We've got a customer with a 300 mm fab who wants to bring oxide and low-k etching in-house, and I think we can sell about 30 machines a year. It's a multi-chamber plasma etcher. Pods go in at the front, finished wafers come back to them, and nobody touches a wafer in between. They want 70 wafers an hour on a recipe that etches for two and a half minutes, at 15 to 200 mTorr with up to 400 sccm of gas.

The bay is 4.3 by 3.9 m with 3.1 m of headroom, and the operator's terminal has to fit in it too. There are aisles all round. The freight lift takes one tonne at a time. They have 208 V three-phase at 250 A, and the dry pumps and chillers are in place under the floor. Pods sit on the standard three pins, 900 mm up, with 505 mm between two pods. Chambers get dirty, so one technician has to be able to open and clean one while the others keep etching. Opening it must take less than 100 N by hand, and there must be no RF power in a chamber that's open.

We're a vacuum-equipment machine shop. There's no money for casting or moulding tools at this volume, and the fitters work in small teams, so they need to build sections side by side. Parts and labour should come in under $1.5 million a machine.

# The design

**How many chambers, and where they stand**

The rate settles the chamber count. I allow 30 s to swap a wafer and shut the doors, so a chamber is busy for 180 s. Three chambers give 3 × 3,600 / 180 = 60 wafers an hour and four give 80. I need four.

Each chamber needs its generator, pump controller and a step for the technician in front of it, and I make that step 1,430 mm wide. Four in a row take 5.7 m, which the bay doesn't have. So I put the chambers round a vacuum hub with one robot. A hexagon gives four process faces and two for load locks. With eight sides, the 730 mm wide chamber bodies would only clear each other with their rear edges 365 / tan 22.5° = 881 mm from the centre. On the hexagon they stand at 680 mm, so the robot's arms are shorter. The steps fit as well: their inner edge is 1,270 mm out, where half a 60° sector is 733 mm wide and half a step is 715 mm.

The front end carries two load ports and an air robot on a track. The headroom lets me hang the gas cabinet on its back from 1,510 mm up, over the locks, where it takes no extra floor.

The lift limit and the small teams both point to self-contained modules. Each chamber gets its own welded steel frame on castors and three levelling points, so it doesn't rock. Two 10 mm pilots find coned holes in the hub and draw the module in from 2 mm off.

**Opening one chamber while three run**

A vented chamber pushes its door off the seat, into the hub's vacuum. The door's seal is 356 × 82 mm, so one bar pushes with about 2.9 kN, and squeezing the seal brings that to about 5 kN. A 125 mm cylinder at 5.5 bar gives about 6.7 kN. An upright door would have to press and then drop, which takes two motions. I slope the seat at 45°, so one straight 85 mm stroke, square to the seat, both seals the door and clears the wafer's path. The seat sits on a nose of the module that reaches through the hub's wall. That puts the door's seal inside all the docking screws, so no screw hole leaks past it. The price is that these modules fit only this hub.

The chamber's lid needs no clamps. On its 586 mm O-ring the air presses it down with 27 kN. Its hinge pins float 1.2 mm in slots, so the lid can lie level on the ring before the ring is squeezed. For lifting, a motor drive on each chamber would add four drives to the cost. Two 1,250 N gas springs on a 143 mm lever give 358 N m instead, and one of them has a tube that locks it open. The open lid still overhangs the rear of the chamber, so I part the wall liner in two. The front half lifts straight out; the rear half is turned to the front and follows.

Flow, vacuum, lid and match-cover switches, seven in all, sit in one series chain that holds the relays of both RF generators. Each module also has its own branch breaker.

**Moving wafers in vacuum**

I choose a frog-leg robot with two blades, so one visit takes the etched wafer out and puts the next one in. Its wafer centre travels from 330 to 1,010 mm. Shaft seals would wear and leak into the hub, so magnet rings drive the arms through a can about 2 mm thick, with both servos in air below.

**Etching at 15 mTorr**

400 sccm is 6.8 mbar·L/s, which at 0.020 mbar needs 340 L/s at the wafer. I take a 1,300 L/s turbopump, because the baffle, the channel and the valve all cost speed. A pump on the chamber's axis would pump most evenly, but the bias rod, coolant, helium and wafer lift all come up there. I offset a 200 mm port and let a slotted baffle even out the flow. The pendulum gate swings 90° and clears the bore by 36 mm. It also draws down 3 mm onto its seat, so the pump keeps running while the chamber is open.

Helium behind the wafer carries its heat away. At 20 Torr under a 286 mm circle it lifts with 170 N, so the wafer must be held. A clamp ring would cover the edge dies; an electrostatic chuck touches only the back. But 2.5 kV across its 1 mm of alumina, with a permittivity of about 9.8, also pulls with only about 170 N. That leaves no margin, so the alumina over the electrode must be thinner, or the helium pressure lower, before release. The showerhead hangs 40 mm above the chuck, with 216 holes in rings 18 mm apart, under half that gap. VHF power comes from a generator that stands apart, and reaches it through a coaxial stub. The gas enters at the stub's shorted end, where there is no RF voltage, and runs inside the conductor.

**Making thirty a year**

That is 120 identical chambers, which suits repeated machining but pays for no casting pattern. I mill each body from a 6061 block of about 730 × 850 × 310 mm, and more than half of it becomes chips. The wafer slit has R8 corners for its first 95 mm only; beyond that they are R20, for a longer and thicker cutter. Aluminium that faces plasma is hard anodised. The chuck and isolating ring are fired alumina, ground where they fit; the showerhead and edge ring are silicon. Frames are sawn steel tube and plate, welded and powder coated, and the panels are laser-cut and bent.

Pumps, generators, servos, cylinders, gas valves and the fan filter are bought. Gas is where I save most simply: each pallet feeds two chambers, and each gas has one regulator that splits into two metered legs. That makes 12 regulators instead of 24.

The hub is levelled first and gets its robot drive, arms and locks. The modules are built aside, docked and bolted from inside the hub. Then the slit doors and frog legs go in and the hub's lid goes on. That lid has only two screws, since the air holds it with about 113 kN. The front end, the steps and the terminal cart come last.

**What holds and what still has to be proved**

- Rate: to be tested. 80 an hour rests on my 30 s swap, and the locks must pass a wafer each every 103 s.
- Pressure and flow: to be tested at 15 mTorr and 400 sccm, and at 200 mTorr with the gate throttling. Before that I must work out what speed the baffle, channel and valve leave at the wafer. The offset port may show in uniformity; if it does, the baffle's slots must be recut.
- Bay: met, at 3.87 × 3.55 × 2.73 m with the terminal. An open side door makes the 3.55 about 3.65 m. The four VHF generators are not in this size; they need a place beside the pumps under the floor, which I still have to ask the buyer for. A step rolled away for service stands in the aisle.
- One tonne per lift: to be weighed. I estimate 700 kg for a module with its step, 600 kg for the hub with its locks and 850 kg for the front end.
- Pods: met, with three pins at 900 mm and ports at 505 mm.
- No hand on a wafer: robots carry it all the way; to be tested once they are taught.
- Tooling and teams: met for the metal parts, which need no moulds, and for the modules, which are built side by side. Any pressing tools for the alumina are still to be priced.
- Supply: met. Four modules at 38 A and 10 A for controls stay under 170 A. The VHF generators have their own feed; at an estimated 2.5 kW each and 70% efficiency they add about 40 A, still inside 250 A.
- Cleaning one chamber while the others run: the door's force is enough on paper, 6.7 kN against 5 kN; its leak rate is to be tested.
- Opening force: to be tested. I expect about 60 N at the lid's front edge.
- No RF in an open chamber: wired in, to be tested on each module.
- Cost: not costed. Identical modules, shared gas regulators, gas springs and bought units serve it.

The step's weak spots are its two hoops. With 1,000 N at the middle of the rear one and free ends, the tube alone would see 1,000 × 1,401 / 4 over 1,480 mm³, which is 237 MPa, just over the yield of S235, and the hoop's crank round the pump adds torsion. So I weld a 25 × 12 mm flat bar on edge along the hoop's front. It adds 1,250 mm³ and brings the bending down to 128 MPa. The crank reaches out 115 mm, which adds up to 41 MPa of shear, so the two together come to about 147 MPa. Someone standing mid-deck loads it about half as much. The front hoop is the same tube without a bar. The skin's top edge carries part of its load, but I haven't worked out how much, and the tube alone would yield. So it needs a flat bar like the rear one's, which isn't in the model yet. Each hoop must still carry a proof load of 1,500 N at its middle before release; until then nobody may stand on the step.

The aligner holds its wafer by friction alone, so it must start and stop slowly. If I take the friction as 0.2, the 44 mm pad holds a 127 g wafer with about 3.6 mN·m. I limit the aligner to 60°/s² in the controller, which asks for 1.5 mN·m. At 120°/s a full turn then takes 5 s, which the rate allows. The friction is my estimate, so the limit is to be tested with real wafers.

design.py (build123d, millimetres) builds the pieces and their assembly, and ends with product, the parts list, where each made piece names the folder of its shop programs. Part 1 of 10:

FILE: design.py
"""Four-chamber dielectric plasma etcher for 300 mm wafers.

Pieces of a sub-assembly are drawn about that sub-assembly's axis, with z from the floor; pieces used in several places stand on their own origin.
"""
import copy
import functools
import math
from typing import NamedTuple

from build123d import *


UP, DOWN, RIGHT, LEFT, BACK, FRONT = (0, 0, 1), (0, 0, -1), (1, 0, 0), (-1, 0, 0), (0, 1, 0), (0, -1, 0)
WAYS = {"X": RIGHT, "Y": BACK, "Z": UP}
SIDES = (-1, 1)
HERE = Location()
CUT = Mode.SUBTRACT
PITCH = {3: 0.5, 4: 0.7, 5: 0.8, 6: 1, 8: 1.25, 10: 1.5, 12: 1.75, 16: 2, 20: 2.5}
FINE_PITCH = 1.5
CLEARANCE = {3: 3.4, 4: 4.5, 5: 5.5, 6: 6.6, 8: 9, 10: 11, 12: 13.5, 16: 17.5}
CAP_HEAD = {3: 5.5, 4: 7, 5: 8.5, 6: 10, 8: 13, 10: 16, 12: 18}
BUTTON_HEAD = {3: 5.7, 4: 7.6, 5: 9.5, 6: 10.5}
SCREW_STANDARDS = {"Cap": "ISO4762", "Button": "ISO7380", "Hex": "ISO4017"}
CORD = 5.3
GROOVE = {3: (4.2, 2.3), CORD: (7, 4)}  # O-ring cord: width and depth of its groove; vacuum holds the ring on the inner wall
DOVETAIL = (4.6, 9)  # widths of a dovetail groove at its mouth and floor
SHELLS = {"M8": (11, 11, 7, 30), "M12 power": (18, 18, 9, 46), "M12": (15, 15, 9, 40), "M23": (28, 28, 12, 64), "M40": (46, 46, 16, 90), "BNC": (14, 14, 8, 28), "heavy-duty": (73, 43, 12, 60), "nipple": (8, 8, 10, 0), "JST PH": (0, 0, 0, 3), "ferrule": (0, 0, 0, 5), "screw": (0, 0, 0, 2)}
LEAD_IN, TIE_HOLE = 0.5, 6
CARTRIDGE, HOSE_SEAT = 10, 19.8  # depth of a push-in cartridge's M16 thread, and of the throat on which its 12 mm hose butts


class Screws(NamedTuple):
    """A pattern of screws: where the heads bear, the way they come out, and the thickness they clamp."""
    d: int
    length: int
    grip: float
    out: tuple
    spots: list
    head: str = "Cap"

    def moved(self, place):
        return self._replace(out=heading(place, self.out), spots=[point(place, p) for p in self.spots])


class Seal(NamedTuple):
    """An O-ring in its groove: the middle of the grooved face and the way that face looks; on a shank, the groove's middle and the way to the shank's end."""
    bore: float
    cord: float
    at: tuple
    out: tuple
    radial: bool = False


class SlitValve(NamedTuple):
    """A door whose seat slopes, so that its rod pushes square to it. y counts from the wall, z from the wafer, reaches along the stroke from the seat."""
    cylinder: str
    seat_y: float
    dip: float
    stroke: float
    thrust: float
    case_d: float
    case: tuple
    screws: Screws

    @property
    def seat(self):
        """z is the way the door opens, y points down the slope."""
        return Pos(0, self.seat_y) * Rot(-90 - self.dip, 0, 0)

    @property
    def way(self):
        return heading(self.seat, UP)


class Socket(NamedTuple):
    """Where a cable or hose meets a piece: the kind of its end, a point on the face, and the way that face looks."""
    by: str
    at: tuple
    out: tuple

    def size(self):
        """Width, height and depth of the shell, and how far its plug stands out; a tapped port or a flying lead has none."""
        return next((size for kind, size in SHELLS.items() if self.by.startswith(kind)), (0, 0, 0, 0))


def point(place, p):
    return tuple(round(v, 9) for v in (place * Pos(*p)).position)


def heading(place, way):
    return tuple(round(v, 11) for v in (place * Pos(*way)).position - place.position)


def along(p, way, distance):
    return tuple(a + b * distance for a, b in zip(p, way))


def polar(r, angle):
    return r * math.cos(math.radians(angle)), r * math.sin(math.radians(angle))


def circle(r, count, z, start=0):
    return [(*polar(r, start + 360 * k / count), z) for k in range(count)]


def spaced(count, pitch):
    return [pitch * (k - (count - 1) / 2) for k in range(count)]


def oblong(u0, u1, v0, v1, r=0):
    return [(u0, v0, r), (u1, v0, r), (u1, v1, r), (u0, v1, r)]


def centred(w, h, r=0, at=(0, 0)):
    return oblong(at[0] - w / 2, at[0] + w / 2, at[1] - h / 2, at[1] + h / 2, r)


def facing(p, way):
    return Location(Plane(p, z_dir=way))


# ---- Cluster
MODULES = {"A": 0, "B": 60, "C": 120, "D": 180}  # turn of each module from -y
MODULE_R = 1010  # robot axis to chamber axis
FACET_R = 600
WAFER_Z = 1165  # underside of a wafer on its way
SLIT_W, SLIT_H, SLIT_R, SLIT_MOUTH = 346, 50, 8, 95  # slit 300: 336 x 50 clear between the corners
SNOUT_W, SNOUT_H = 440, 120
DOCK_SEAL = (416, 94, 20)  # width, height and corner radius of its path
FACET_WALL = 45
DOCK_X, PILOT_AT, DOCK_PILOT, PILOT_CONE = 196, 198, (10, 10), 14  # a pilot between each pair of screws; the cone of its hole draws it in from 2 mm off
NOSE, NOSE_L, NOSE_PLAY = (368, 74, 6), 77, 2  # brings the slit through the transfer chamber's wall, so that the door seals inside all docking screws
DOCK_SCREWS = Screws(8, 60, FACET_WALL, BACK, [(s * DOCK_X, FACET_WALL - FACET_R, WAFER_Z + t * 26) for s in SIDES for t in SIDES])

# ---- Module frame and step; the module's -y points away from the robot
FLOOR_PLATE, FLOOR_PLATE_T = 140, 6
SOCKET_Z, BEAM_Z, BASE_Z, BASE_TOP = 70, 128, 178, 190
BEAM_Y = -495
MODULE_FEET = [(-315, BEAM_Y), (315, BEAM_Y), (0, 230)]
TALL_FOOT, TALL_FOOT_TOP = 16, 195  # screws straight into a base plate
FRAME_CASTOR_X = 555
UPRIGHTS = [(5, -225), (-270, 220), (270, 220)]
PAD_T, PAD_REACH = 12, 47
STEP_L, STEP_FRONT, STEP_BACK = 1430, -555, -260
STEP_SKIRT_Z, DECK_Z, DECK_TOP = 176, 637, 645
STEP_LEG, STEP_LEG_Z, HOOP_WALL, HOOP_BEND, HOOP_BRACE = 25, 105, 3, 50, 12
SHEET, PANE_T, PANE_LAP = 2, 3, 9
LEG_X = STEP_L / 2 - SHEET - STEP_LEG / 2
LEG_YS = (STEP_FRONT + SHEET + PANE_T + 1 + STEP_LEG / 2, STEP_BACK - STEP_LEG / 2)
TREAD_PITCH, DECK_PULL = 45, (60, 90, 12, (45, -445))
RACK_Y = STEP_FRONT + SHEET
WIDE_PANE, NARROW_PANE = (-675, -15, 202, 602), (532, 675, 202, 602)  # x and z of the openings
GENERATOR_X, GENERATOR_W, GENERATOR_H = 254, 483, 222  # rack 19, 5 units
CONTROLLER = (-146, -30, 410)  # left, right, top
POWER_PLATE_Y = -400
DECK_SCREWS = Screws(6, 35, DECK_TOP - DECK_Z, UP, [(s * 600, y, DECK_TOP) for s, y in zip(SIDES, LEG_YS)], "Button")  # the deck lies on both hoops, with a screw through both walls of each
STEP_SCREWS = Screws(6, 12, SHEET, FRONT, [(x, STEP_FRONT, 184) for x in (-320, 525)], "Button")
SKIN_HOLES = [(x, STEP_FRONT, DECK_Z - 15) for x in (-570, -320, 100, 380, 525)]
GENERATOR_SCREWS = Screws(6, 20, 12, DOWN, [(GENERATOR_X + s * 180, -420, BASE_Z) for s in SIDES])
CONTROLLER_SCREWS = Screws(6, 20, 12, DOWN, [(-88, y, BASE_Z) for y in (-440, -300)])
HELIUM_SCREWS = Screws(6, 20, 12, DOWN, [(605, y, BASE_Z) for y in (-440, -385)])
SUPPLY_SCREWS = Screws(5, 10, 3, BACK, [(x, POWER_PLATE_Y + 3, z) for x, z in ((-640, 440), (-470, 570))], "Button")
BREAKER_SCREWS = Screws(5, 10, 3, BACK, [(x, POWER_PLATE_Y + 3, 320) for x in (-630, -405)], "Button")
WATER_TAPS, WATER_Y, WATER_Z, WATER_END = (70, 160), -490, (450, 500), 205
WATER_INLET = (WATER_END, WATER_Y, 470)
ISLAND_AT, ISLAND_FOOT = (UPRIGHTS[0][0], UPRIGHTS[0][1] + 30, 475), 10
ISLAND_SCREWS = Screws(6, 90, 60 + ISLAND_FOOT, BACK, [(0, ISLAND_FOOT, s * 13) for s in SIDES])
WATER_SCREWS = ISLAND_SCREWS.moved(Pos(*ISLAND_AT))  # through the valve island and the upright
BULKHEADS = {"lid return": -210, "lid supply": -170, "cathode return": -130, "cathode supply": -90, "pump drain": -55, "air": 60, "helium": 95, "water": 135, "generator drain": 180, "process gas": 220}  # x of the lines that come up through the base
BULKHEAD_ROW, UPRIGHT_TIES = 200, (400, 560, 720, 800, 860)
GAS_UNION = (BULKHEADS["process gas"], BULKHEAD_ROW, BASE_Z - 25)  # where a module's gas line parts from the platform's
FACILITY_LINES = {line: (x, BULKHEAD_ROW) for line, x in BULKHEADS.items() if line != "process gas"}
SOURCE_JACK, PANEL_TOP, COUPLING_Z = (300, 115), BASE_TOP + 3, BASE_Z - 4
WATCHED_LINES, WATCH_TOP = ("cathode return", "lid return"), PANEL_TOP + 40  # each has a flow and temperature switch
INTERLOCK_AT, MODULE_EARTH_AT = (-170, 132, PANEL_TOP), (-170, 100, PANEL_TOP)
BASE_TIE_HOLES = [(x, y, BASE_Z) for x, y in ((-358, -20), (-230, 172), (-270, 172), (-300, 172))]
CABLE_TRAY, CABLE_TRAY_T, CABLE_TRAY_TOP = (-470, 470, -340, UPRIGHTS[0][1] - 30), 3, 416
LANES = {"mains": -268, "bus": -288, "match": -308, "flow": -328}  # y of the bundles on the tray
TIE_XS = (-380, -230, -80, 70, 220, 330)
BOARD, BOARD_T, BOARD_Z, BOARD_AT = (200, 110), 1.6, 12, (-520, POWER_PLATE_Y + 3, 465)
BOARD_PLACE = Location(Plane(BOARD_AT, x_dir=LEFT, z_dir=BACK))
PEG_D, TRAY_PEGS = 8, [(s * 70, t * 42, 0) for s in SIDES for t in SIDES]

# ---- Chamber
BODY_HALF, BODY_Z, BODY_TOP = 330, 990, 1286
LEDGE_HALF, LEDGE_TOP, SIDE_COVER_T = 365, 1014, 5
LEDGE_TIE_X, LEDGE_TIE_Z, TIE_SLOT_TOP = 319, 1002, 1008
TIE_SLOTS = [centred(84, 8, 4, (s * LEDGE_TIE_X, BODY_HALF - 8)) for s in SIDES]  # under the ledge; with the holes they leave bridges for the ties of the lid's lines
LEDGE_TIE_HOLES = [(s * (LEDGE_TIE_X + x), BODY_HALF, LEDGE_TIE_Z) for s in SIDES for x in spaced(6, 14)]
BORE, CHAMBER_FLOOR, CATHODE_BORE, CHAMBER_SLIT_END = 560, 1020, 260, 215
COIL_EYE, COIL_BAND, COIL_T, COIL_Z = (490, 190), 35, 32, 1146
LINER_BORE, LINER_FLANGE, BAFFLE_Z, BAFFLE_SLOTS = 540, 572, 1062, 60
RIM_D, LID_Z = 610, 1296  # the lid seals on a rim round the liner's flange
LINER_SEAM = 0.4  # the wall liner is parted across the chamber, since the open lid overhangs its rear
LINER_GROOVE_Z, LINER_GROOVES, LINER_GROOVE_PITCH = 1100, 10, 3
COVER_HALF, COVER_FRONT, COVER_Z = 372, -375, 993
COVER_LINE = [(-COVER_HALF, -255), (-COVER_HALF, -348), (-345, COVER_FRONT), (310, COVER_FRONT), (COVER_HALF, -313), (COVER_HALF, -215)]
COVER_BEND = 20
GAUGE_AT = (-BODY_HALF - COIL_T, -162, 1070)
GAUGE_TURN, GAUGE_TAP_Z, GAUGE_TAP_D = 195, 1165, 12  # the gauge reads the gap over the wafer
GAUGE_KNEE, GAUGE_TAP = along(GAUGE_AT, RIGHT, 32), (*polar(BORE / 2, GAUGE_TURN), GAUGE_TAP_Z)
GAUGE_WAY = tuple((Vector(*GAUGE_KNEE) - Vector(*GAUGE_TAP)).normalized())
VIEWPORT_AT = (0, -BODY_HALF - COIL_T, WAFER_Z)
LINER_DOOR_Y, LINER_DOOR_Z, LINER_DOOR_STROKE, DOOR_BOSS = 259, 1134, 60, 30
DOOR_TANG, DOOR_TANG_L = (9.6, 6, 2.6), 15
BODY_SCREWS = Screws(12, 30, PAD_T, DOWN, [(x, y + math.copysign(PAD_REACH, y), BODY_Z - PAD_T) for x, y in UPRIGHTS])
SIDE_COVER_SCREW = Screws(5, 16, SIDE_COVER_T, RIGHT, [(LEDGE_HALF + SIDE_COVER_T, -190, 1002)], "Button")
FRONT_COVER_SCREWS = [Screws(5, 8, SHEET, (s, 0, 0), [(s * COVER_HALF, -280, z) for z in zs], "Button") for s, zs in ((-1, (1040, 1155, 1270)), (1, (1040, 1270)))]
BODY_EYES = [(s * 275, t * 215, BODY_TOP) for s in SIDES for t in SIDES]  # for eye bolts
COIL_LEAD_AT = (348, -296)
BODY_SEAL = Seal(586, CORD, (0, 0, LID_Z), UP)

# ---- Cathode and lift
CATHODE_D, INSULATOR_Z, COOLING_Z, CHANNEL_Z, CHUCK_Z, CHUCK_TOP = 380, 1065, 1110, 1118, 1144, 1150
CHUCK_D, HELIUM_LAND = 296, 5  # wafer chuck 300
COVER_RING_D = 424
COVER_RING_SIDE = [(COVER_RING_D, COOLING_Z), (COVER_RING_D, CHANNEL_Z), (380, CHUCK_TOP + 2)]  # diameter and height; it slopes away under the robot's wrist
PIN_R, PIN_TURNS, LIFT_STROKE, PIN_TOP = 105, (30, 150, 270), 22, CHUCK_TOP - 1.5
PIN_SPOTS = [polar(PIN_R, turn) for turn in PIN_TURNS]
FEED_Y, HELIUM_R, BIAS_ROD_D = 88, 54, 20
BOSS_D, BOSS_Z = 100, COOLING_Z - 14  # a boss under the cooling base centres it, and takes all that feeds it
HELIUM_AT, CONTACT_AT, COOLANT_SPOTS = polar(HELIUM_R, 105), polar(HELIUM_R, 75), [(s * 18, 120) for s in SIDES]
FEED_THREADS = [(12, (0, FEED_Y)), (8, HELIUM_AT), (10, CONTACT_AT)]
FEED_HOLES = [(BIAS_ROD_D + 2, (0, FEED_Y)), (16, HELIUM_AT), (16, CONTACT_AT), *[(20, p) for p in COOLANT_SPOTS]]
COVER_RING_BORES = [(341, 1126), (CHUCK_D + 1, CHUCK_Z), (350.6, CHUCK_TOP + 2)]  # diameter and top of each step
EDGE_RING_D, EDGE_RING_BORES = 350, [(CHUCK_D + 0.6, CHUCK_TOP - 0.2), (301, CHUCK_TOP + 2)]
COOLANT_LOOPS, CHANNEL = (78, 128), 14
DIELECTRIC_Z, FOIL_D, FOIL_T, PIN_HOLE = CHUCK_TOP - 1, 288, 0.2, 4
LIFT_SEAT, STEM_SHOULDER, LIFT_BORE, GLAND_T, BELLOWS_L, SLEEVE_L = 16, 8, 20, 8, 60, 82  # from the face that the lift hangs on
CYLINDER_PITCH, LIFT_CYLINDER_L, LIFT_CYLINDER_GRIP, DOOR_CYLINDER_L = 52, 53, 43, 100
LIFT_DROP = GLAND_T + SLEEVE_L
GLAND_SPIGOT, TOMMY_Z = 4, 890
LIFT_SCREWS = Screws(6, 140, LIFT_DROP + LIFT_CYLINDER_GRIP, DOWN, [(s * CYLINDER_PITCH / 2, 0, -LIFT_DROP - LIFT_CYLINDER_GRIP) for s in SIDES])  # their holes stay blind in a lock's floor
PIN_LIFT_SCREWS = LIFT_SCREWS._replace(length=150)  # these go into PEEK
WELD_LIP, WELD_LIP_D = 0.6, 17  # reliefs leave thin lips on stem and gland, to which the bellows is welded
LIFT_SEAL = Seal(26, 3, (0, 0, 0), UP)
LINER_DOOR_SCREWS = Screws(6, 110, DOOR_CYLINDER_L, DOWN, [(s * CYLINDER_PITCH / 2, LINER_DOOR_Y, BODY_Z - DOOR_CYLINDER_L) for s in SIDES])
CATHODE_SCREWS = Screws(8, 100, INSULATOR_Z - BODY_Z, DOWN, circle(165, 4, BODY_Z))
COOLING_SCREWS = Screws(6, 20, 8, UP, circle(160, 3, CHANNEL_Z, 15))
CATHODE_SEAL = Seal(350, CORD, (0, 0, INSULATOR_Z), DOWN)  # outside the screws, whose holes are open to the air
FEED_SEAL = Seal(BOSS_D + 6, 3, (0, FEED_Y, COOLING_Z), UP)

# ---- Pendulum valve, pump and foreline, about the pump's axis
PUMP_X, PUMP_Y, VALVE_TURN = -200, -215, -13
VALVE_AT = Pos(PUMP_X, PUMP_Y) * Rot(0, 0, VALVE_TURN)
HOOP_CRANK = [(PUMP_X + x, LEG_YS[1] - y) for x, y in ((-190, 0), (-75, 115), (75, 115), (190, 0))]  # the step's rear hoop goes round the pump
PORT_D, ISO_FLANGE, ISO_RECESS, ISO_CIRCLE, RING_WEB = 200, 285, 213, 260, 3.9  # ISO-F 200 flange
VALVE_Z, VALVE_FLOOR, VALVE_SPLIT, VALVE_TOP = 810, 835, 890, 912
VALVE_BOX, VALVE_CORNERS = (-420, 160, -160, 224), (155, 190)
VALVE_WALL, VALVE_GROOVE, COVER_SPIGOT, COVER_SINK = 32, 28, 4, 12  # the groove's inner wall counts from the outside
GATE_PIVOT, GATE_D, GATE_T, GATE_SQUARE, GATE_LIFT = (-145, -100), 226, 26, (24, 24, 4.5), 3  # the gate swings clear of its seat, and is drawn down on it to shut
GATE_Z, GATE_HUB, GATE_SOCKET = VALVE_FLOOR + GATE_LIFT, (50, 38), 30
THROTTLE_BOSS, THROTTLE_QUILL, THROTTLE_SHAFT = 52, 42, 32
GATE_ARM = math.hypot(*GATE_PIVOT)
GATE_SHUT = math.degrees(math.atan2(-GATE_PIVOT[1], -GATE_PIVOT[0]))
GATE_SWING = 90
SPOOL_D, SPOOL_FLANGE, JACKET_T, JACKET_SEAM = 224, 300, 14, -150
THROTTLE_CASE, THROTTLE_Z = (-262, -115, -168, -70), 712
BYPASS_X, BYPASS_Z, FORELINE_X, FORELINE_D, FORELINE_END = -300, 778, -550, 50, 120
OUTLET_X, OUTLET_Z, BRANCH_Z, BRANCH_D = -175, 500, 260, 40
VALVE_SIDE, VALVE_DROP = 75, 95  # angle valves, axis to ends
DUMP_TURN, DUMP_Z = -50, -50  # the helium from behind the wafer enters the foreline under its valve's seat
ISOLATOR_X = OUTLET_X - RING_WEB - VALVE_SIDE
PUMP_TOP = VALVE_Z - RING_WEB
ROTOR_D, PUMP_BLADES, PUMP_STAGES = 110, 16, [(772, 40), (724, 32), (682, 24)]  # height and blade angle of each rotor row; a stator row lies under it
PUMP_SCREWS = Screws(10, 35, 16 + RING_WEB, DOWN, circle(ISO_CIRCLE / 2, 12, PUMP_TOP - 16, 15))
SPOOL_SCREWS = Screws(16, 45, 18, DOWN, circle(132, 4, BODY_Z - 18, 60), "Hex")  # like the cover's four, they shear at 35 kN m, above a rotor crash
COVER_SPOTS = [along((x - s * r, y - t * r), (s, t), (r - 11.5) / math.sqrt(2)) for s, x in zip(SIDES, VALVE_BOX[:2]) for t, y, r in zip(SIDES, VALVE_BOX[2:], VALVE_CORNERS)]
VALVE_SCREWS = Screws(12, 30, VALVE_TOP - COVER_SINK - VALVE_SPLIT, UP, [(*p, VALVE_TOP - COVER_SINK) for p in COVER_SPOTS])
THROTTLE_SCREWS = Screws(6, 110, VALVE_Z - THROTTLE_Z, DOWN, [(x, y, THROTTLE_Z) for x, y in ((-240, -105), (-185, -146))])
GATE_SCREW = Screws(8, 25, GATE_HUB[1] - GATE_SOCKET, UP, [(0, 0, GATE_Z + GATE_HUB[1])])
GATE_SEAL = Seal(205, CORD, (GATE_ARM, 0, GATE_Z), DOWN)
THROTTLE_SEAL = Seal(THROTTLE_BOSS - 5, 3, (*GATE_PIVOT, VALVE_Z + 14), UP, radial=True)
BYPASS_SCREWS = Screws(6, 80, 66, DOWN, [(BYPASS_X, s * 35, VALVE_Z - 66) for s in SIDES])
SPOOL_SEAL = Seal(215, CORD, (0, 0, BODY_Z), UP)
BYPASS_SEAL = Seal(46, 3, (BYPASS_X, 0, VALVE_Z), UP)

# ---- Bias match
MATCH_X, MATCH_Y, MATCH_Z = (70, 478), (-262, 118), (682, 949)
GRILLE_XS, GRILLE_Z, GRILLE = (172, 386), 816, (100, 168)
BULKHEAD_Y, BULKHEAD_T, CHASSIS_T = -130, 10, 3
TUNERS, TUNER_Z, CAPACITOR_L = (180, 360), 800, 130
STEPPER_PITCH = 47.1  # NEMA 23
TUNER_SCREWS = Screws(4, 25, 15, DOWN, [(s * STEPPER_PITCH / 2, s * STEPPER_PITCH / 2, -5) for s in SIDES])
TUNER_PLACES = [Pos(x, BULKHEAD_Y, TUNER_Z) * Rot(-90, 0, 0) for x in TUNERS]
HANGER_X = 275
HANGER_SCREWS = Screws(8, 60, BODY_Z - MATCH_Z[1] + CHASSIS_T, DOWN, [(HANGER_X, y, MATCH_Z[1] - CHASSIS_T) for y in (-170, 30)])
MATCH_SCREWS = [Screws(5, 10, SHEET, (s, 0, 0), [(x, BULKHEAD_Y + BULKHEAD_T / 2, 740)], "Button") for s, x in zip(SIDES, MATCH_X)]
RF_ROD_Z, STRAP_HALF = 850, 12
MATCH_COIL_R, MATCH_COIL_PITCH, MATCH_COIL_TURNS, MATCH_COIL_TUBE = 39, 24, 7.5, (6, 4)  # 1.5 microhenry
CUP_R, CUP_Z = 25, 52  # floor of a capacitor's solder cups, and the first one's distance from the bulkhead's front
FAN_AT, FAN_HOLE, FAN_PEGS = (sum(TUNERS) / 2, BULKHEAD_Y, 745), 76, [(s * 35.75, t * 35.75, 0) for s in SIDES for t in SIDES]
FAN_PLACE = Pos(*FAN_AT) * Rot(90, 0, 0)
RF_WAY_AT, MATCH_CABLE_AT = (440, BULKHEAD_Y, 880), (272, MATCH_Y[0], 925)
STRAP_SCREWS = [Screws(6, 12, 1.5, DOWN, [(0, FEED_Y, RF_ROD_Z - 1.5)], "Button"), Screws(6, 12, 1.5, BACK, [(TUNERS[0], BULKHEAD_Y + BULKHEAD_T + CAPACITOR_L + 1.5, TUNER_Z)], "Button")]
DUCT_HALF, DUCT_BORE, DUCT_Z, DUCT_END, DUCT_TIE_Z = 24, 40, (750, INSULATOR_Z - 0.5), 100, 765
COVER_SWITCH, SWITCH_GAP = 20, 1  # an inductive switch sees aluminium only from close by
COVER_SWITCH_AT = (MATCH_X[1] - SHEET - SWITCH_GAP - COVER_SWITCH / 2, BULKHEAD_Y, 770)
MATCH_PLUG_AT, CONDUIT_AT = (405, -225, MATCH_Z[1]), (450, -155, MATCH_Z[1])

# ---- Lid and source
LID_HALF, LID_FRONT, LID_BACK, LID_TOP = 335, -305, 245, 1336
HINGE_Y, HINGE_Z, HINGE_HALF, HINGE_PIN, LID_SWING = 345, 1316, 200, 16, 75
HINGE_FLOAT = 1.2  # the pins rise in slots, so that the lid lies level on the unsqueezed seal
STRUT_X, STRUT_FOOT, STRUT_HEAD = LEDGE_HALF + SIDE_COVER_T, (250, 1002), (200, HINGE_Z)
STRUT_STUD, STRUT_THREAD, STRUT_OFFSET = 10, 22, 17
NECK_D, NECK_BORE, SHOWER_Z, SHOWER_D = 510, 470, 1190, 380
RING_SEAT, ELECTRODE_SEAT, ELECTRODE_TOP, PLENUM_D = 1205, 1245, 1270, 330
SHOWER_HOLES = [p for k in range(1, 9) for p in circle(18 * k, 6 * k, SHOWER_Z)]  # their pitch is under half the gap to the wafer
LIGHT_PIPE, SIGHT_HOLE, GAS_BORE, FEED_BORE = 6, 6.2, 4.6, 16  # the light pipe plugs the sight hole down to the showerhead's face
ELECTRODE_PORTS, ELECTRODE_PORT_L = circle(PLENUM_D / 2 - 14, 2, ELECTRODE_TOP, -20), 26
NECK_SPIGOT, LID_CHANNEL, LID_WAY_Z = 482, (16, 22), 1308
DRUM_D, DRUM_TOP, DRUM_LID_T = 550, 1500, 6
CLAMP_RING_T, DRUM_WALL = 5, 6
CLAMP_RING_SEAT = DRUM_D - DRUM_WALL  # half the drum's rim presses the ring, half returns the RF to the lid
HUB_D, HUB_TOP = 175, 1700
STUB_TURN, STUB_D, STUB_Z, STUB_END, FEED_D, STUB_CORE_D = -45, 110, 1600, 510, 50, 32
SHORT_D, SHORT_L, SHORT_T = 118, 58, 16  # the cap that shorts the stub
CORE_FLANGE, CORE_PROUD = (40, 4), 0.1  # the core's flange stands proud of the short, so that the source box clamps it
GLAND_THREAD, GLAND_PITCH, GLAND_NOSE, GLAND_TIP = 14.29, 1.411, STUB_END + 20.9, STUB_END + 25.7  # face seal 1/4 male
CORE_COLLAR, CORE_FLATS = (20, STUB_END + 10), 16
STUB_AT, FEED_TOP, FEED_FLAT = Rot(0, 0, STUB_TURN), STUB_Z + 30, FEED_D / 2 - 4
STUB_SEAL = Seal(15, 3, (FEED_FLAT, 0, STUB_Z), RIGHT)
DETECTOR_SEAL = Seal(FEED_BORE - 5, 3, (0, 0, FEED_TOP - 8 - HUB_TOP), DOWN, radial=True)
BOX_X, BOX_HALF, BOX_Z, BOX_T = (400, 640), 95, (1360, 1515, 1660), 3
GAS_WAY_AT, VHF_WAY_AT = (480, BOX_HALF, 1450), (432, BOX_HALF, 1388)
HOSE_D, HOSE_BEND, HOSE_BLOCK_Y = 56, 45, 195
HOSES = [[(-30, -205, DRUM_TOP), (-30, -205, 1562), (-235, -190, 1525), (-350, -70, 1445), (-385, 110, 1400), (-385, HOSE_BLOCK_Y, 1400)],
         [(-75, -115, DRUM_TOP), (-75, -115, 1565), (-270, -45, 1548), (-385, 110, 1470), (-385, HOSE_BLOCK_Y, 1470)]]
LID_COUPLINGS, COUPLING_TURNS = [(-305, -235), (-312, -110)], (20, 0)
LID_WAY_TURNS = [math.degrees(math.atan2(y, x)) for x, y in LID_COUPLINGS]
HOSE_PORTS = [(-350, HOSE_BLOCK_Y + 24, hose[-1][2]) for hose in HOSES]
LID_SWITCH_AT, DRUM_CABLE_AT, DRUM_CABLE_WAY = (345, 228, LID_TOP), (*polar(DRUM_D / 2, 30), 1360), (*polar(-1, 30), 0)
LID_SWITCH_L = LID_TOP - BODY_TOP - SHEET - SWITCH_GAP
LID_TIE_HOLES = [(x, LID_BACK - 10, LID_TOP) for x in (-276, -254, 252, 273, 293, 310, 322)]
LID_EYES = [(-225, -255, LID_TOP), (290, -150, LID_TOP), (-120, 285, LID_TOP)]  # for eye bolts
NECK_SEAL = Seal(445, CORD, (0, 0, RING_SEAT), UP)
ELECTRODE_SEAL = Seal(405, CORD, (0, 0, ELECTRODE_SEAT), DOWN)
DRUM_SCREWS = Screws(8, 180, DRUM_TOP - LID_TOP, UP, circle(264, 3, DRUM_TOP, 45))
HINGE_SCREWS = Screws(12, 45, 24, UP, [(s * (HINGE_HALF + 23), 278, BODY_TOP + 24) for s in SIDES])
SHORT_SCREWS = Screws(6, 12, BOX_T, RIGHT, [(STUB_END + BOX_T, s * 34, STUB_Z) for s in SIDES], "Button")
BOX_SCREWS = Screws(3, 6, SHEET, RIGHT, [(BOX_X[1], 0, z) for z in (BOX_Z[0] + 11, BOX_Z[2] - 11)], "Button")
HOSE_BLOCK_SCREWS = Screws(6, 25, 15, UP, [(x, HOSE_BLOCK_Y + 25, LID_TOP + 15) for x in (-325, -295)])
FINAL_VALVE_SCREWS = Screws(6, 25, 15, UP, [(310, y, LID_TOP + 15) for y in (-75, 145)])

# ---- Posts between the modules, in the frame of the module on their left
POSTED = "AC"
POST_FOOT, POST_HEAD, POST = (682, -328, 825), (600, -185, 1765), 44
STAND_AT, STAND_TIES = (658, -228), (400, 720)
RISER_AT, RISER_D, RISER_Z, RISER_CLAMP_Z = (512, -66), 84, (1000, 1700), 1600
POST_FOOT_T, POST_SHOE_T = 20, 15  # for a hand's push at the post's head
POST_BUTTON = (0, POST / 2, 660)  # a stop button for the two modules beside the post
POST_SCREWS = Screws(10, 30, POST_FOOT_T, UP, [(x, -322, BASE_TOP + POST_FOOT_T) for x in (634, 664)])

# ---- Transfer chamber and slit valves
TRANSFER_Z, TRANSFER_FLOOR, TRANSFER_TOP, TRANSFER_LID_T = 1020, 1050, 1260, 35
FACET_TURNS = range(0, 360, 60)
PLATFORM_TURNS, PLATFORM_R, PLATFORM_TOP = (30, 150, 270), 610, BEAM_Z + 15
PLATFORM_FEET = [(*polar(PLATFORM_R, turn - 90), 0) for turn in PLATFORM_TURNS]
PLATFORM_SCREW = Screws(12, 30, PAD_T, DOWN, [(0, PAD_REACH - PLATFORM_R, TRANSFER_Z - PAD_T)])
TRANSFER_SEAL_FLATS = 1140
TRANSFER_SCREWS = Screws(10, 50, TRANSFER_LID_T, UP, circle(652, 2, TRANSFER_TOP + TRANSFER_LID_T))  # they locate the lid; the air presses it down
VENT_TURN = 120
TRANSFER_PORT, TRANSFER_VENT = polar(470, 0), polar(330, VENT_TURN)
SLIT_DOOR, SLIT_SEAL, SLIT_RIB, DOOR_PLAY = (368, 98, 14), (356, 82, 15), (50, 30), (2, 3)
SLIT_ROD_D, SLIT_STUD, SLIT_HOLE_D, SLIT_MOUNT, SLIT_FLANGE_T, SLIT_FLANGE_HALF = 32, (16, 18), 40, TRANSFER_Z - WAFER_Z, 12, 68
SLIT_HOLE = (140, 90)  # where the rod's way through the floor starts, and its length
INNER_VALVE = SlitValve("Slit cylinder", -5, 45, 85, 6700, 140, (295, 442), Screws(12, 30, SLIT_FLANGE_T, DOWN, [(s * 56, 140, SLIT_MOUNT - SLIT_FLANGE_T) for s in SIDES]))  # 1 bar and the seal's squeeze ask 5000 N
OUTER_VALVE = SlitValve("Door cylinder", 18, 60, 60, 2700, 92, (140, 350), Screws(8, 25, SLIT_FLANGE_T, DOWN, [(s * 56, 91, SLIT_MOUNT - SLIT_FLANGE_T) for s in SIDES]))  # the air presses it shut
SLIT_SEAT = Pos(0, FACET_WALL - FACET_R, WAFER_Z)
DOOR_ROOM = (SLIT_DOOR[0] / 2 + DOOR_PLAY[0], SLIT_DOOR[1] / 2 + DOOR_PLAY[1])  # beside and under the door, from the middle of its seat
DOOR_RELIEF = oblong(0, DOOR_ROOM[1], -20, 60)
ROUGHING_SCREWS = Screws(6, 20, 12, DOWN, [(0, s * 45, -12) for s in SIDES])
ROUGHING_L, ROUGHING_END, KF_L, LEG_TIES = 170, -830, 20, (340, 700, 900)
PILOT_BANKS, PILOT_X, PILOT_TOP = {"AB": -145, "right": -50, "left": 50, "CD": 145}, (-410, -320), PLATFORM_TOP + 60  # y of the valve island's four banks
PILOT_SCREWS = Screws(6, 25, ISLAND_FOOT, UP, [(-350, s * 205, PLATFORM_TOP + ISLAND_FOOT) for s in SIDES])
TRUNKS, TRUNK_R, HUB_TURN = {"mains": -60, "bus": 0, "gas": 60}, 290, PLATFORM_TURNS[2]  # lanes under the base; they part at the hub

# ---- Load locks, about the wafer's axis, with +y toward the robot
LOCKS = {"left": (240, 1), "right": (300, -1)}  # turn from -y, and hand
LOCK_R, LOCK_Z, LOCK_TOP, LOCK_BORE, LOCK_HALF, LOCK_FACE = 780, 1105, 1290, 320, 202, 195
LOCK_SKEW = 30  # its outer door looks along the machine's -x
LOCK_OUTLINE = [(-s * SNOUT_W / 2, LOCK_R - FACET_R, 0) for s in SIDES] + [point(Rot(0, 0, LOCK_SKEW), p) for p in ((-LOCK_HALF, 125, 0), (-LOCK_HALF, -LOCK_FACE, 0), (LOCK_HALF, -LOCK_FACE, 0), (LOCK_HALF, -90, 30))]
HOOD_DEPTH, HOOD_TOP, HOOD_SILL, HOOD_NOTCH = 109.5, 1310, TRANSFER_Z + 40, (SLIT_ROD_D + 8, 52)
LOCK_SLIT_H, LOCK_SLIT_END, LOCK_NOSE, LOCK_NOSE_L = 34, -40, (NOSE[0], 90, 10), 66  # the outer slit passes a blade only
DOOR_SEAT = Pos(0, -LOCK_FACE, WAFER_Z) * Rot(0, 0, 180)
DOOR_RECESS = oblong(-DOOR_ROOM[0], DOOR_ROOM[0], -80, DOOR_ROOM[1], 10)
LOCK_WINDOW = (-148, 92, 1208, 1266)
LOCK_PORT, LOCK_VENT = polar(110, 215), polar(115, 285)
LOCK_SEAL = Seal(332, CORD, (0, 0, LOCK_TOP), UP)
HOOD_SCREWS = Screws(8, 110, 95, FRONT, [(s * 193.5, -LOCK_FACE - 95, WAFER_Z + 31) for s in SIDES])  # where the line of the door's thrust meets the lock's face, so that nothing pries
HOOD_SINKS = [centred(30, 14, 6.9, (x - math.copysign(8, x), z)) for x, _, z in HOOD_SCREWS.spots]
WALL_SCREWS = Screws(8, 16, SHEET, FRONT, [(s * 110, -LOCK_FACE - HOOD_DEPTH - SHEET, 1286) for s in SIDES])  # tie the front end to each hood
HOOD_PLACES = [Pos(*polar(LOCK_R, turn - 90)) * Rot(0, 0, turn + hand * LOCK_SKEW) for turn, hand in LOCKS.values()]

# ---- Vacuum robot, with +x along its first blade
ROBOT_AT = Rot(0, 0, -90)
ARM_L, ELBOW_OFFSET, FOREARM_L, WRIST_HALF, HAND_L = 410, 22, 388, 30, 230  # at home a wafer lies 10 mm inside the slit doors' way
WRIST_HOME = ELBOW_OFFSET + math.sqrt(FOREARM_L ** 2 - (ARM_L - WRIST_HALF) ** 2)
FOREARM_HOME = math.degrees(math.asin((ARM_L - WRIST_HALF) / FOREARM_L))
GEAR_MODULE, GEAR_TEETH, GEAR_BACKLASH = 2, 30, 0.06
CAN_D, CAN_STEP, CAN_TOP, RING_D = 200, 1085, 1140, 262
RING_LUG, LUG_R, RING_TOP = oblong(100, 188, -25, 25, 6), 10, 1135
RING_BEARING, RING_BEARING_ZS, RING_FIT = (CAN_D, 226, 13), (1052, 1087), 0.06
RING_SHOULDER = CAN_D + 10  # touches a bearing's inner ring only
ARM_Z, ARM_TOP, FOREARM_Z, FOREARM_T, BLADE_Z = 1116, 1138, 1146, 10, WAFER_Z - 3
PIVOT_SEAT, PIVOT_STUD = 26.03, 20  # the 26 mm bearings are bonded in, which leaves their preload as it was set
SERVO_Z, ROBOT_SERVO = 990, (140, 90)
CAN_SCREWS = Screws(8, 45, TRANSFER_Z - SERVO_Z, DOWN, circle(125, 4, SERVO_Z, 45))
CAN_SEAL = Seal(215, CORD, (0, 0, TRANSFER_Z), DOWN)
TURN_SCREWS = Screws(8, 90, ROBOT_SERVO[1] - 13, DOWN, circle(60, 2, 13 - ROBOT_SERVO[1]))
REACH_SCREWS = TURN_SCREWS.moved(Pos(0, 0, -ROBOT_SERVO[1]) * Rot(0, 0, 90))
ARM_SCREWS = Screws(8, 25, 13, UP, [(x, 0, ARM_Z + 13) for x in (150, 174)])
BLADE_SCREWS = Screws(4, 8, 3.5, UP, [(52, s * 25, BLADE_Z + 3.5) for s in SIDES], "Button")


def arm_swing(reach):
    """How far each arm swings from home to bring the wafer to a radius."""
    arm, wrist = math.hypot(ARM_L, ELBOW_OFFSET), math.hypot(reach - HAND_L, WRIST_HALF)
    angle = math.acos((arm ** 2 + wrist ** 2 - FOREARM_L ** 2) / (2 * arm * wrist)) + math.asin(WRIST_HALF / wrist) + math.atan(ELBOW_OFFSET / ARM_L)
    return round(90 - math.degrees(angle), 2)


# ---- Front end and cabinets
FRONT_X, FRONT_Y, FRONT_Z = (-1680, -980), (-1100, 850), (70, 2470)
FRONT_MIDDLE = (sum(FRONT_X) / 2, sum(FRONT_Y) / 2)
FRONT_FLOOR, ROOF_T, DOOR_DEPTH, DOOR_T, RETURN = BEAM_Z + 10, 4, 20, 1.5, 24
TALL_BEND = 6  # inside radius on the long brake
POST_INSET, MULLION_X = 46, -1345
POST_YS = (FRONT_Y[0] + POST_INSET, FRONT_Y[1] - POST_INSET)
FRONT_POSTS = {"near hinge": (FRONT_X[0] + 27, POST_YS[0]), "far hinge": (FRONT_X[0] + 27, POST_YS[1]), "mullion": (MULLION_X, POST_YS[0]),
               **{name: (FRONT_X[1] - 27, y) for name, y in zip(("near", "far", "middle"), (*POST_YS, 0))}}
KEEPER, KEEPER_DEPTH, LATCH_TURN = 7, 38, 90  # from a latch's axis and from the door's face to the edge that its cam turns behind
NEAR_LATCH_Z, LOW_LATCH_Z, FAR_LATCH_ZS = 1420, 705, (215, 1680, 2410)
KEEPERS = [centred(2 * (POST_INSET - KEEPER_DEPTH), 30, 6, (0, z)) for z in (NEAR_LATCH_Z, LOW_LATCH_Z, *FAR_LATCH_ZS)]  # slots in the posts
DOOR_SWITCH_X, DOOR_SWITCH_ZS, DOOR_SWITCH_L = -10, (1100, 1480), 67
DOOR_SWITCHES = [("mullion", DOOR_SWITCH_ZS[1]), ("mullion", DOOR_SWITCH_ZS[0]), ("far", DOOR_SWITCH_ZS[1])]
POST_TIES = (2360, 1950, 1570, 1250, 800, 350)
TROUGH_X, TROUGH_Y = 125, (155, 775)  # the track's cable trough, from the middle of the front end
FLOOR_TIES = {"door": (LEFT, [(-1160, -1000), (-1480, -1000)]), "wall": (BACK, [(-1612, -760), (-1612, -460), (-1612, 100)]), "track": (BACK, [(FRONT_MIDDLE[0] + TROUGH_X, y) for y in (-725, -405, -55)])}
FLOOR_TIE_HOLES = [(x, y + s * 16, FRONT_FLOOR) for x, y in FLOOR_TIES["door"][1] for s in SIDES] + [(x - 13, y, FRONT_FLOOR) for row in ("wall", "track") for x, y in FLOOR_TIES[row][1]]
FRONT_FEET = [(x, y) for x in (FRONT_X[0] + 110, FRONT_X[1] - 110) for y in POST_YS]
SIDE_DOOR_X = (FRONT_X[0] + 58, FRONT_X[1] - RETURN - 3)
NEAR_SEAM = 1295
NEAR_WINDOWS = [(-1585, -1410, 1330, 1680), (-1540, -1420, 2005, 2065)]  # x and z
FAR_WINDOWS = [(-1520, -1070, 1358, 1584), (-1190, -1110, 910, 1234), (-1297, -1229, 2092, 2152)]
LOUVRE_X, LOUVRE_Z, LOUVRE_PITCH, LOUVRES = (-1420, -1115), 2225, 19, 9
BUTTON_XS, STOP_BUTTON_X, BUTTON_Z = (-1150, -1330), -1236, 1633
STOP_PITCH = 4  # of the four terminals of a stop button
ROSETTE_X, PEEPHOLE_X = -1284, -1395
FRONT_BUTTON = (FRONT_X[0], FRONT_MIDDLE[1], BUTTON_Z)  # a stop button between the load ports
FILTER_AT = (FRONT_MIDDLE[0] - 25, FRONT_MIDDLE[1])
FILTER_SCREWS = Screws(8, 20, ROOF_T, UP, [(FILTER_AT[0], FILTER_AT[1] + s * 560, FRONT_Z[1]) for s in SIDES])
GAS_FACE, GAS_HALF, GAS_Z, HEADER_Z, GAS_MIDDLE = -700, 800, 1510, 2350, 205
GAS_DOOR_Y = (GAS_MIDDLE + 3, GAS_HALF - RETURN - 3)
GAS_WINDOW, GAS_WINDOW_ZS, MIDDLE_WINDOW = (472, 166), (1789, 2152), (-140, 140, 1560, 1790)
GAS_LATCH_Y, GAS_LATCH_ZS = 712, (1560, 2278)
GAS_SWITCH_Z = 2200
PALLET_Y, PALLET_HALF, GAS_BAR_HALF, GAS_BAR = 455, 160, 245, 38  # a pallet feeds two modules
GASES, STICK_PITCH, STICK_Z, STICK_FACE = ("C4F6", "CF4", "CHF3", "O2", "Ar", "N2"), 80, (1620, 2270), 140
STICK_YS = spaced(len(GASES), STICK_PITCH)
STICK_LEGS = [(GAS_BAR / 2 + s * 8, s * STICK_PITCH / 4) for s in SIDES]  # each rises into a gallery of its own
GAS_FRAME_T = 6
PALLET_X = FRONT_X[1] + SHEET + GAS_FRAME_T
MANIFOLD_SINK, BAR_TURNED = 8, Pos(GAS_BAR, 0) * Rot(0, 0, 180)
MANIFOLD_SCREWS = Screws(5, 35, GAS_BAR - MANIFOLD_SINK, RIGHT, [(GAS_BAR - MANIFOLD_SINK, s * PALLET_HALF, -5) for s in SIDES])
PALLET_SCREWS = [MANIFOLD_SCREWS.moved(Pos(PALLET_X, s * PALLET_Y, z)) for s in SIDES for z in STICK_Z]
GAS_OUTLETS, GALLERY = [(x, GAS_BAR_HALF, 10) for x, _ in STICK_LEGS], (5, 472)
GAS_DROPS = [(PALLET_X + GAS_BAR / 2, s * 130) for s in SIDES]  # where the facility's lines come up through the floor
GAS_ISLAND_PLACE, EXHAUST_SWITCH_AT = Pos(PALLET_X, 0, 2385), (PALLET_X, 500, 2385)
GAS_ISLAND_SCREWS = Screws(5, 12, 7, RIGHT, [(7, s * 172, 0) for s in SIDES])
GAS_CABLE_AT = (-850, -GAS_HALF, 2380)
CONTROL_Y, CONTROL_WINDOW = (-1110, -GAS_HALF), (-1025, -925, 1558, 2328)
COLUMN_X, COLUMN_Y = (FRONT_X[1], -795), (-1400, CONTROL_Y[0])
HOIST_LINE, HOIST_HALF, HOIST_X = [(GAS_FACE, 2245), (-510, 2335), (-510, 2470), (GAS_FACE, 2470)], 81, -605
HOIST_WHEEL = (-625, 2445)  # x and z
CHEEK_T, HOIST_STRUT, HOIST_STRUT_Z = 12, (30, 30, 3), 2260
PENDANT_AT, PENDANT_WAY, PENDANT_PEG = (-925, COLUMN_Y[0], 1090), (0, 0, -60), (0, 0, -130)
MAINS_TIE, WAY = (-865, COLUMN_Y[1], 480), (135, 130, 20)  # width, height and corner radius of a cable opening
SIDE_WAY, BACK_WAY, COLUMN_WAY = (-892, 2195), (-922, 2195), (-892, 90)  # their middles
FRONT_ISLAND_PLACE = Location(Plane((FRONT_X[0] + 44, -160, FRONT_FLOOR), x_dir=LEFT, z_dir=BACK))
FRONT_ISLAND_SCREWS = ISLAND_SCREWS._replace(length=20, grip=ISLAND_FOOT).moved(FRONT_ISLAND_PLACE)
MAINS_SCREWS = Screws(5, 8, SHEET, RIGHT, [(COLUMN_X[1], y, 1525) for y in (-1325, -1160)], "Button")

# ---- Switchgear, seen from before its plate: x to the right, y from the floor, z out of the plate
MAINS_PLATE, MAINS_PLATE_T, CONTROL_PLATE, CONTROL_PLATE_T, CONTROL_PLATE_LEG = (120, 1020, 1900), 5, (125, 1540, 2100), 3, 22  # half width, foot and top
MAINS_PLACE = Location(Plane((COLUMN_X[1] - SHEET - MAINS_PLATE_T, sum(COLUMN_Y) / 2, 0), x_dir=FRONT, z_dir=LEFT))
CONTROL_PLACE = Location(Plane((FRONT_X[1] + SHEET + CONTROL_PLATE_LEG, -935, 0), x_dir=BACK, z_dir=RIGHT))
CONTROL_WALL, COLUMN_WALL = CONTROL_Y[0] + SHEET - CONTROL_PLACE.position.Y, (COLUMN_Y[1] - COLUMN_Y[0]) / 2 - SHEET
RAIL_L, RAIL_W, RAIL_H, POLE_W = 236, 35, 7.5, 18  # top hat rail TS35, and the width of a breaker's pole
MAINS_RAILS, CONTROL_RAILS, SAFETY_BOARD_AT = (1100, 1620), (1640, 1850), (0, 2020)
MAIN_BREAKER, MAIN_BREAKER_Y, CONTACTOR, CONTACTOR_Y, LUG_PITCH = (105, 160, 86), 1780, (105, 150, 128), 1470, 35
MAIN_BREAKER_SCREWS = Screws(4, 25, 20.5, UP, [(s * LUG_PITCH / 2, MAIN_BREAKER_Y + s * 62, 20.5) for s in SIDES])
CONTACTOR_SCREWS = MAIN_BREAKER_SCREWS.moved(Pos(0, CONTACTOR_Y - MAIN_BREAKER_Y))
BRANCH_XS = {tag: (3 * POLE_W + 1) * (k - 1.5) for k, tag in enumerate(MODULES)}
MAINS_GEAR = {"Control breaker": (-98, MAINS_RAILS[1]), "Earth block": (93, MAINS_RAILS[1])}
CONTROL_GEAR = {"Mains terminals": (-99, CONTROL_RAILS[0]), "Logic supply": (-45, CONTROL_RAILS[0]), "Drive supply": (54, CONTROL_RAILS[0]),
                "Computer": (-66, CONTROL_RAILS[1]), "Drive terminals": (26, CONTROL_RAILS[1]), "Drive contactor": (92, CONTROL_RAILS[1])}
SERVOS = ("turn", "reach", "track", "column")
FEED_AT, FEED_HOLE_D = (-850, sum(COLUMN_Y) / 2), 63.5
COLUMN_BACK_T, HATCH = 4, (COLUMN_Y[0] + 22, COLUMN_Y[1] - 22, 840, 2000)  # y and z of the service opening
HATCH_SCREWS = Screws(4, 6, SHEET, LEFT, [(COLUMN_X[0] - COLUMN_BACK_T - SHEET, y, z) for y in (HATCH[0] - 10, HATCH[1] + 10) for z in (HATCH[2] + 200, HATCH[3] - 200)], "Button")
EARTH_STUDS = {"platform": ((-PLATFORM_R - 12, -20, 185), FRONT), "front end": ((-1040, -940, BEAM_Z), DOWN), "column": ((-850, COLUMN_Y[0] + SHEET, 700), BACK)}
STUD_SEAT = 4

# ---- Load ports, about the docked wafer's axis with +y toward the tool
PORT_PITCH, PORT_W, PORT_FACE, PORT_T, LOAD_Z, DOCK_STROKE = 505, 470, 166, 10, 900, 70  # load port
PORT_YS = [FRONT_MIDDLE[1] + s * PORT_PITCH / 2 for s in SIDES]
PORT_PLACES = [Pos(FRONT_X[0] - PORT_FACE - PORT_T, y) * Rot(0, 0, -90) for y in PORT_YS]
PORT_PINS = [(-115, 80), (115, 80), (0, -120)]
PORT_DOOR, PORT_DOOR_Z, PORT_PULL, PORT_DROP = (365, 307), LOAD_Z + 166.5, 75, 360  # port door; it draws a carrier's door, 26 thick, clear of the opener's axis
SHELF_TOP, OPENER_Z, AXIS_H, CARRIAGE_H, PULL_L = 844, 690, 34, 44, 100
PORT_TIES, PORT_WAY = [(150, 300), (150, 560), (75, 510), (150, 740), (-130, 560)], (110, SHELF_TOP + 20)  # x and z
PORT_TIE_HOLES = [(x + s * 10, PORT_FACE, z) for x, z in PORT_TIES for s in SIDES]

PORT_Z, PORT_OPENING, PORT_FRAME_T = (170, 1386), (200, 230, 1300), 6  # the opening's half width, foot and top
PORT_SCREWS = Screws(6, 20, PORT_T + SHEET, FRONT, [(s * 218, PORT_FACE, z) for s in SIDES for z in (200, 1340)])

# ---- Latch of a port door, seen from behind the door: x along the keys, y downward, z from its face
LATCH_PLACE = Pos(0, PORT_FACE, PORT_DOOR_Z) * Rot(-90, 0, 0)
PORT_DOOR_T, KEY_X, KEY_BORE, KEY_DISC, KEY_SEAT, LATCH_FLOOR = 30, 129, 14, 36, 8, 14
LATCH_STROKE, CRANK_PIN = 20, 6  # the crank pins swing 45 degrees to each side
LATCH_BAR_Y, LATCH_ROD, LATCH_LUG, LATCH_DRIVE = (-23, -1), (21, 22), (-22, -6), (30, 105, 6, 36)
LATCH_DRIVE_PLAY = 0.1  # on each side, in its nest
LATCH_LEAD = (70, LATCH_ROD[0], PORT_DOOR_T)
DOOR_PINS = [(s * 70, -s * 105, 0) for s in SIDES]
PORT_ARM_T, PORT_KNEE = 10, 930
PORT_DOOR_SCREWS = Screws(6, 20, PORT_ARM_T, UP, [(s * 130, 38, PORT_DOOR_T + PORT_ARM_T) for s in SIDES])

# ---- Air robot and aligner
TRACK_L, TRACK_H, TRACK_TRAVEL, QUILL_TOP = 1560, 80, 650, 945
COLUMN_Z = FRONT_FLOOR + TRACK_H + 25
AIR_LINK, AIR_LINK_T, AIR_SERVO, AIR_FOLD = 210, 18, (90, 50), 122  # the links' angle to the hand, as parked
AIR_HAND = 120  # keeps the wrist outside a lock's door
AIR_RISE = AIR_SERVO[1] + 7 + AIR_LINK_T
AIR_SERVO_SCREWS = Screws(6, 55, AIR_SERVO[1] - 7, UP, circle(36, 2, -7, 90))
COLUMN_SCREWS = Screws(8, 25, 12, UP, [(0, s * 95, COLUMN_Z + 12) for s in SIDES])
LOOP_AT, QUILL_WELL, LINK_WAY = (TROUGH_X, 70, 340), 760, (120, 18)  # the cable loop's moving end; the floor of the quill's bore; where wires pass a link
LINK_TIES = [(70, 0), (156, 6)]
LINK_TIE_HOLES = [(x, y + s * 12, 7 + AIR_LINK_T) for x, y in LINK_TIES for s in SIDES]
ALIGNER_AT = (-1190, -880, 1090)
ALIGNER_SCREWS = Screws(4, 12, 5, DOWN, TUNER_SCREWS.spots)

# ---- Terminal cart
CART_X, CART_Y, CART_Z, CART_POLE = (-1215, -785), (1500, 1790), (175, 490), (-975, 1540)
HANK_AT, HANK_PITCH = (1650, 325), 13  # y and z of the spare cable's hank
HANK_RS = [130 - HANK_PITCH * k for k in range(4)]


# ---- Sockets, hose ports and flying leads, in each piece's own frame
BUS, DRIVE_BUS, HOSE_PORT = "M12 4", "M12 power 4", "fitting"
SOCKETS = {
    "Breaker block": {"feed": Socket("M40 4", (-580, POWER_PLATE_Y, 320), BACK), "loads": Socket("heavy-duty 16", (-480, POWER_PLATE_Y, 297), BACK),
                      "24 V": Socket("M12 power 2", (-450, POWER_PLATE_Y, 352), BACK), "earth": Socket("ferrule", (-538, POWER_PLATE_Y, 280), BACK)},
    "Bias generator": {"mains": Socket("M23 4", (80, -100, 250), BACK), "bus": Socket("M12 8", (140, -100, 300), BACK), "rf": Socket("M23 1", (430, -100, 330), BACK),
                       "in": Socket("nipple", (250, -100, 350), BACK), "out": Socket("nipple", (250, -100, 290), BACK)},
    "Pump controller": {"mains": Socket("M12 power 3", (-115, -270, 240), BACK), "bus": Socket(BUS, (-115, -270, 300), BACK), "pump": Socket("M23 19", (-62, -270, 340), BACK)},
    "Helium unit": {"mains": Socket("M12 power 3", (535, -490, 440), LEFT), "bus": Socket(BUS, (535, -440, 470), LEFT), "coils": Socket("M23 12", (535, -390, 510), LEFT),
                    "in": Socket("nipple", (535, -440, 550), LEFT), "out": Socket("nipple", (535, -490, 580), LEFT), "dump": Socket("nipple", (535, -490, 520), LEFT)},
    "Chuck supply": {"bus": Socket(BUS, (-600, POWER_PLATE_Y, 570), BACK), "out": Socket("BNC", (-530, POWER_PLATE_Y, 570), BACK)},
    "Valve island": {"bus": Socket(BUS, (-15, 60, -45), BACK), "air": Socket("nipple", (15, 60, -45), BACK), "sensors": Socket("M12 12", (0, 60, 35), BACK),
                     **{f"{k + 1}": Socket("nipple", (15 * SIDES[k % 2], 60, 60 + 18 * (k // 2)), BACK) for k in range(8)}},
    "Facility panel": {"source": Socket("M23 1", (*SOURCE_JACK, PANEL_TOP), UP), "interlock": Socket("M12 8", INTERLOCK_AT, UP),
                       **{line: Socket("nipple", (*spot, WATCH_TOP if line in WATCHED_LINES else PANEL_TOP), UP) for line, spot in FACILITY_LINES.items()},
                       **{f"{line} switch": Socket("M8 3", (BULKHEADS[line], BULKHEAD_ROW - 14, WATCH_TOP - 16), FRONT) for line in WATCHED_LINES}},
    "Water manifold": {"in": Socket(HOSE_PORT, along(WATER_INLET, LEFT, HOSE_SEAT), RIGHT)},
    "Flow switch": {"out": Socket("nipple", (0, 12, 65), BACK), "contact": Socket("M8 3", (0, 9, 35), BACK)},
    "Pressure gauge": {"bus": Socket("M12 8", (0, 0, 92), UP)},
    "Cooling base": {"helium": Socket(HOSE_PORT, (*HELIUM_AT, BOSS_Z), DOWN), **{name: Socket(HOSE_PORT, (*p, BOSS_Z + HOSE_SEAT), DOWN) for name, p in zip(("out", "in"), COOLANT_SPOTS)}},
    "Chuck contact": {"in": Socket("BNC", (0, 0, INSULATOR_Z - 10), DOWN)},
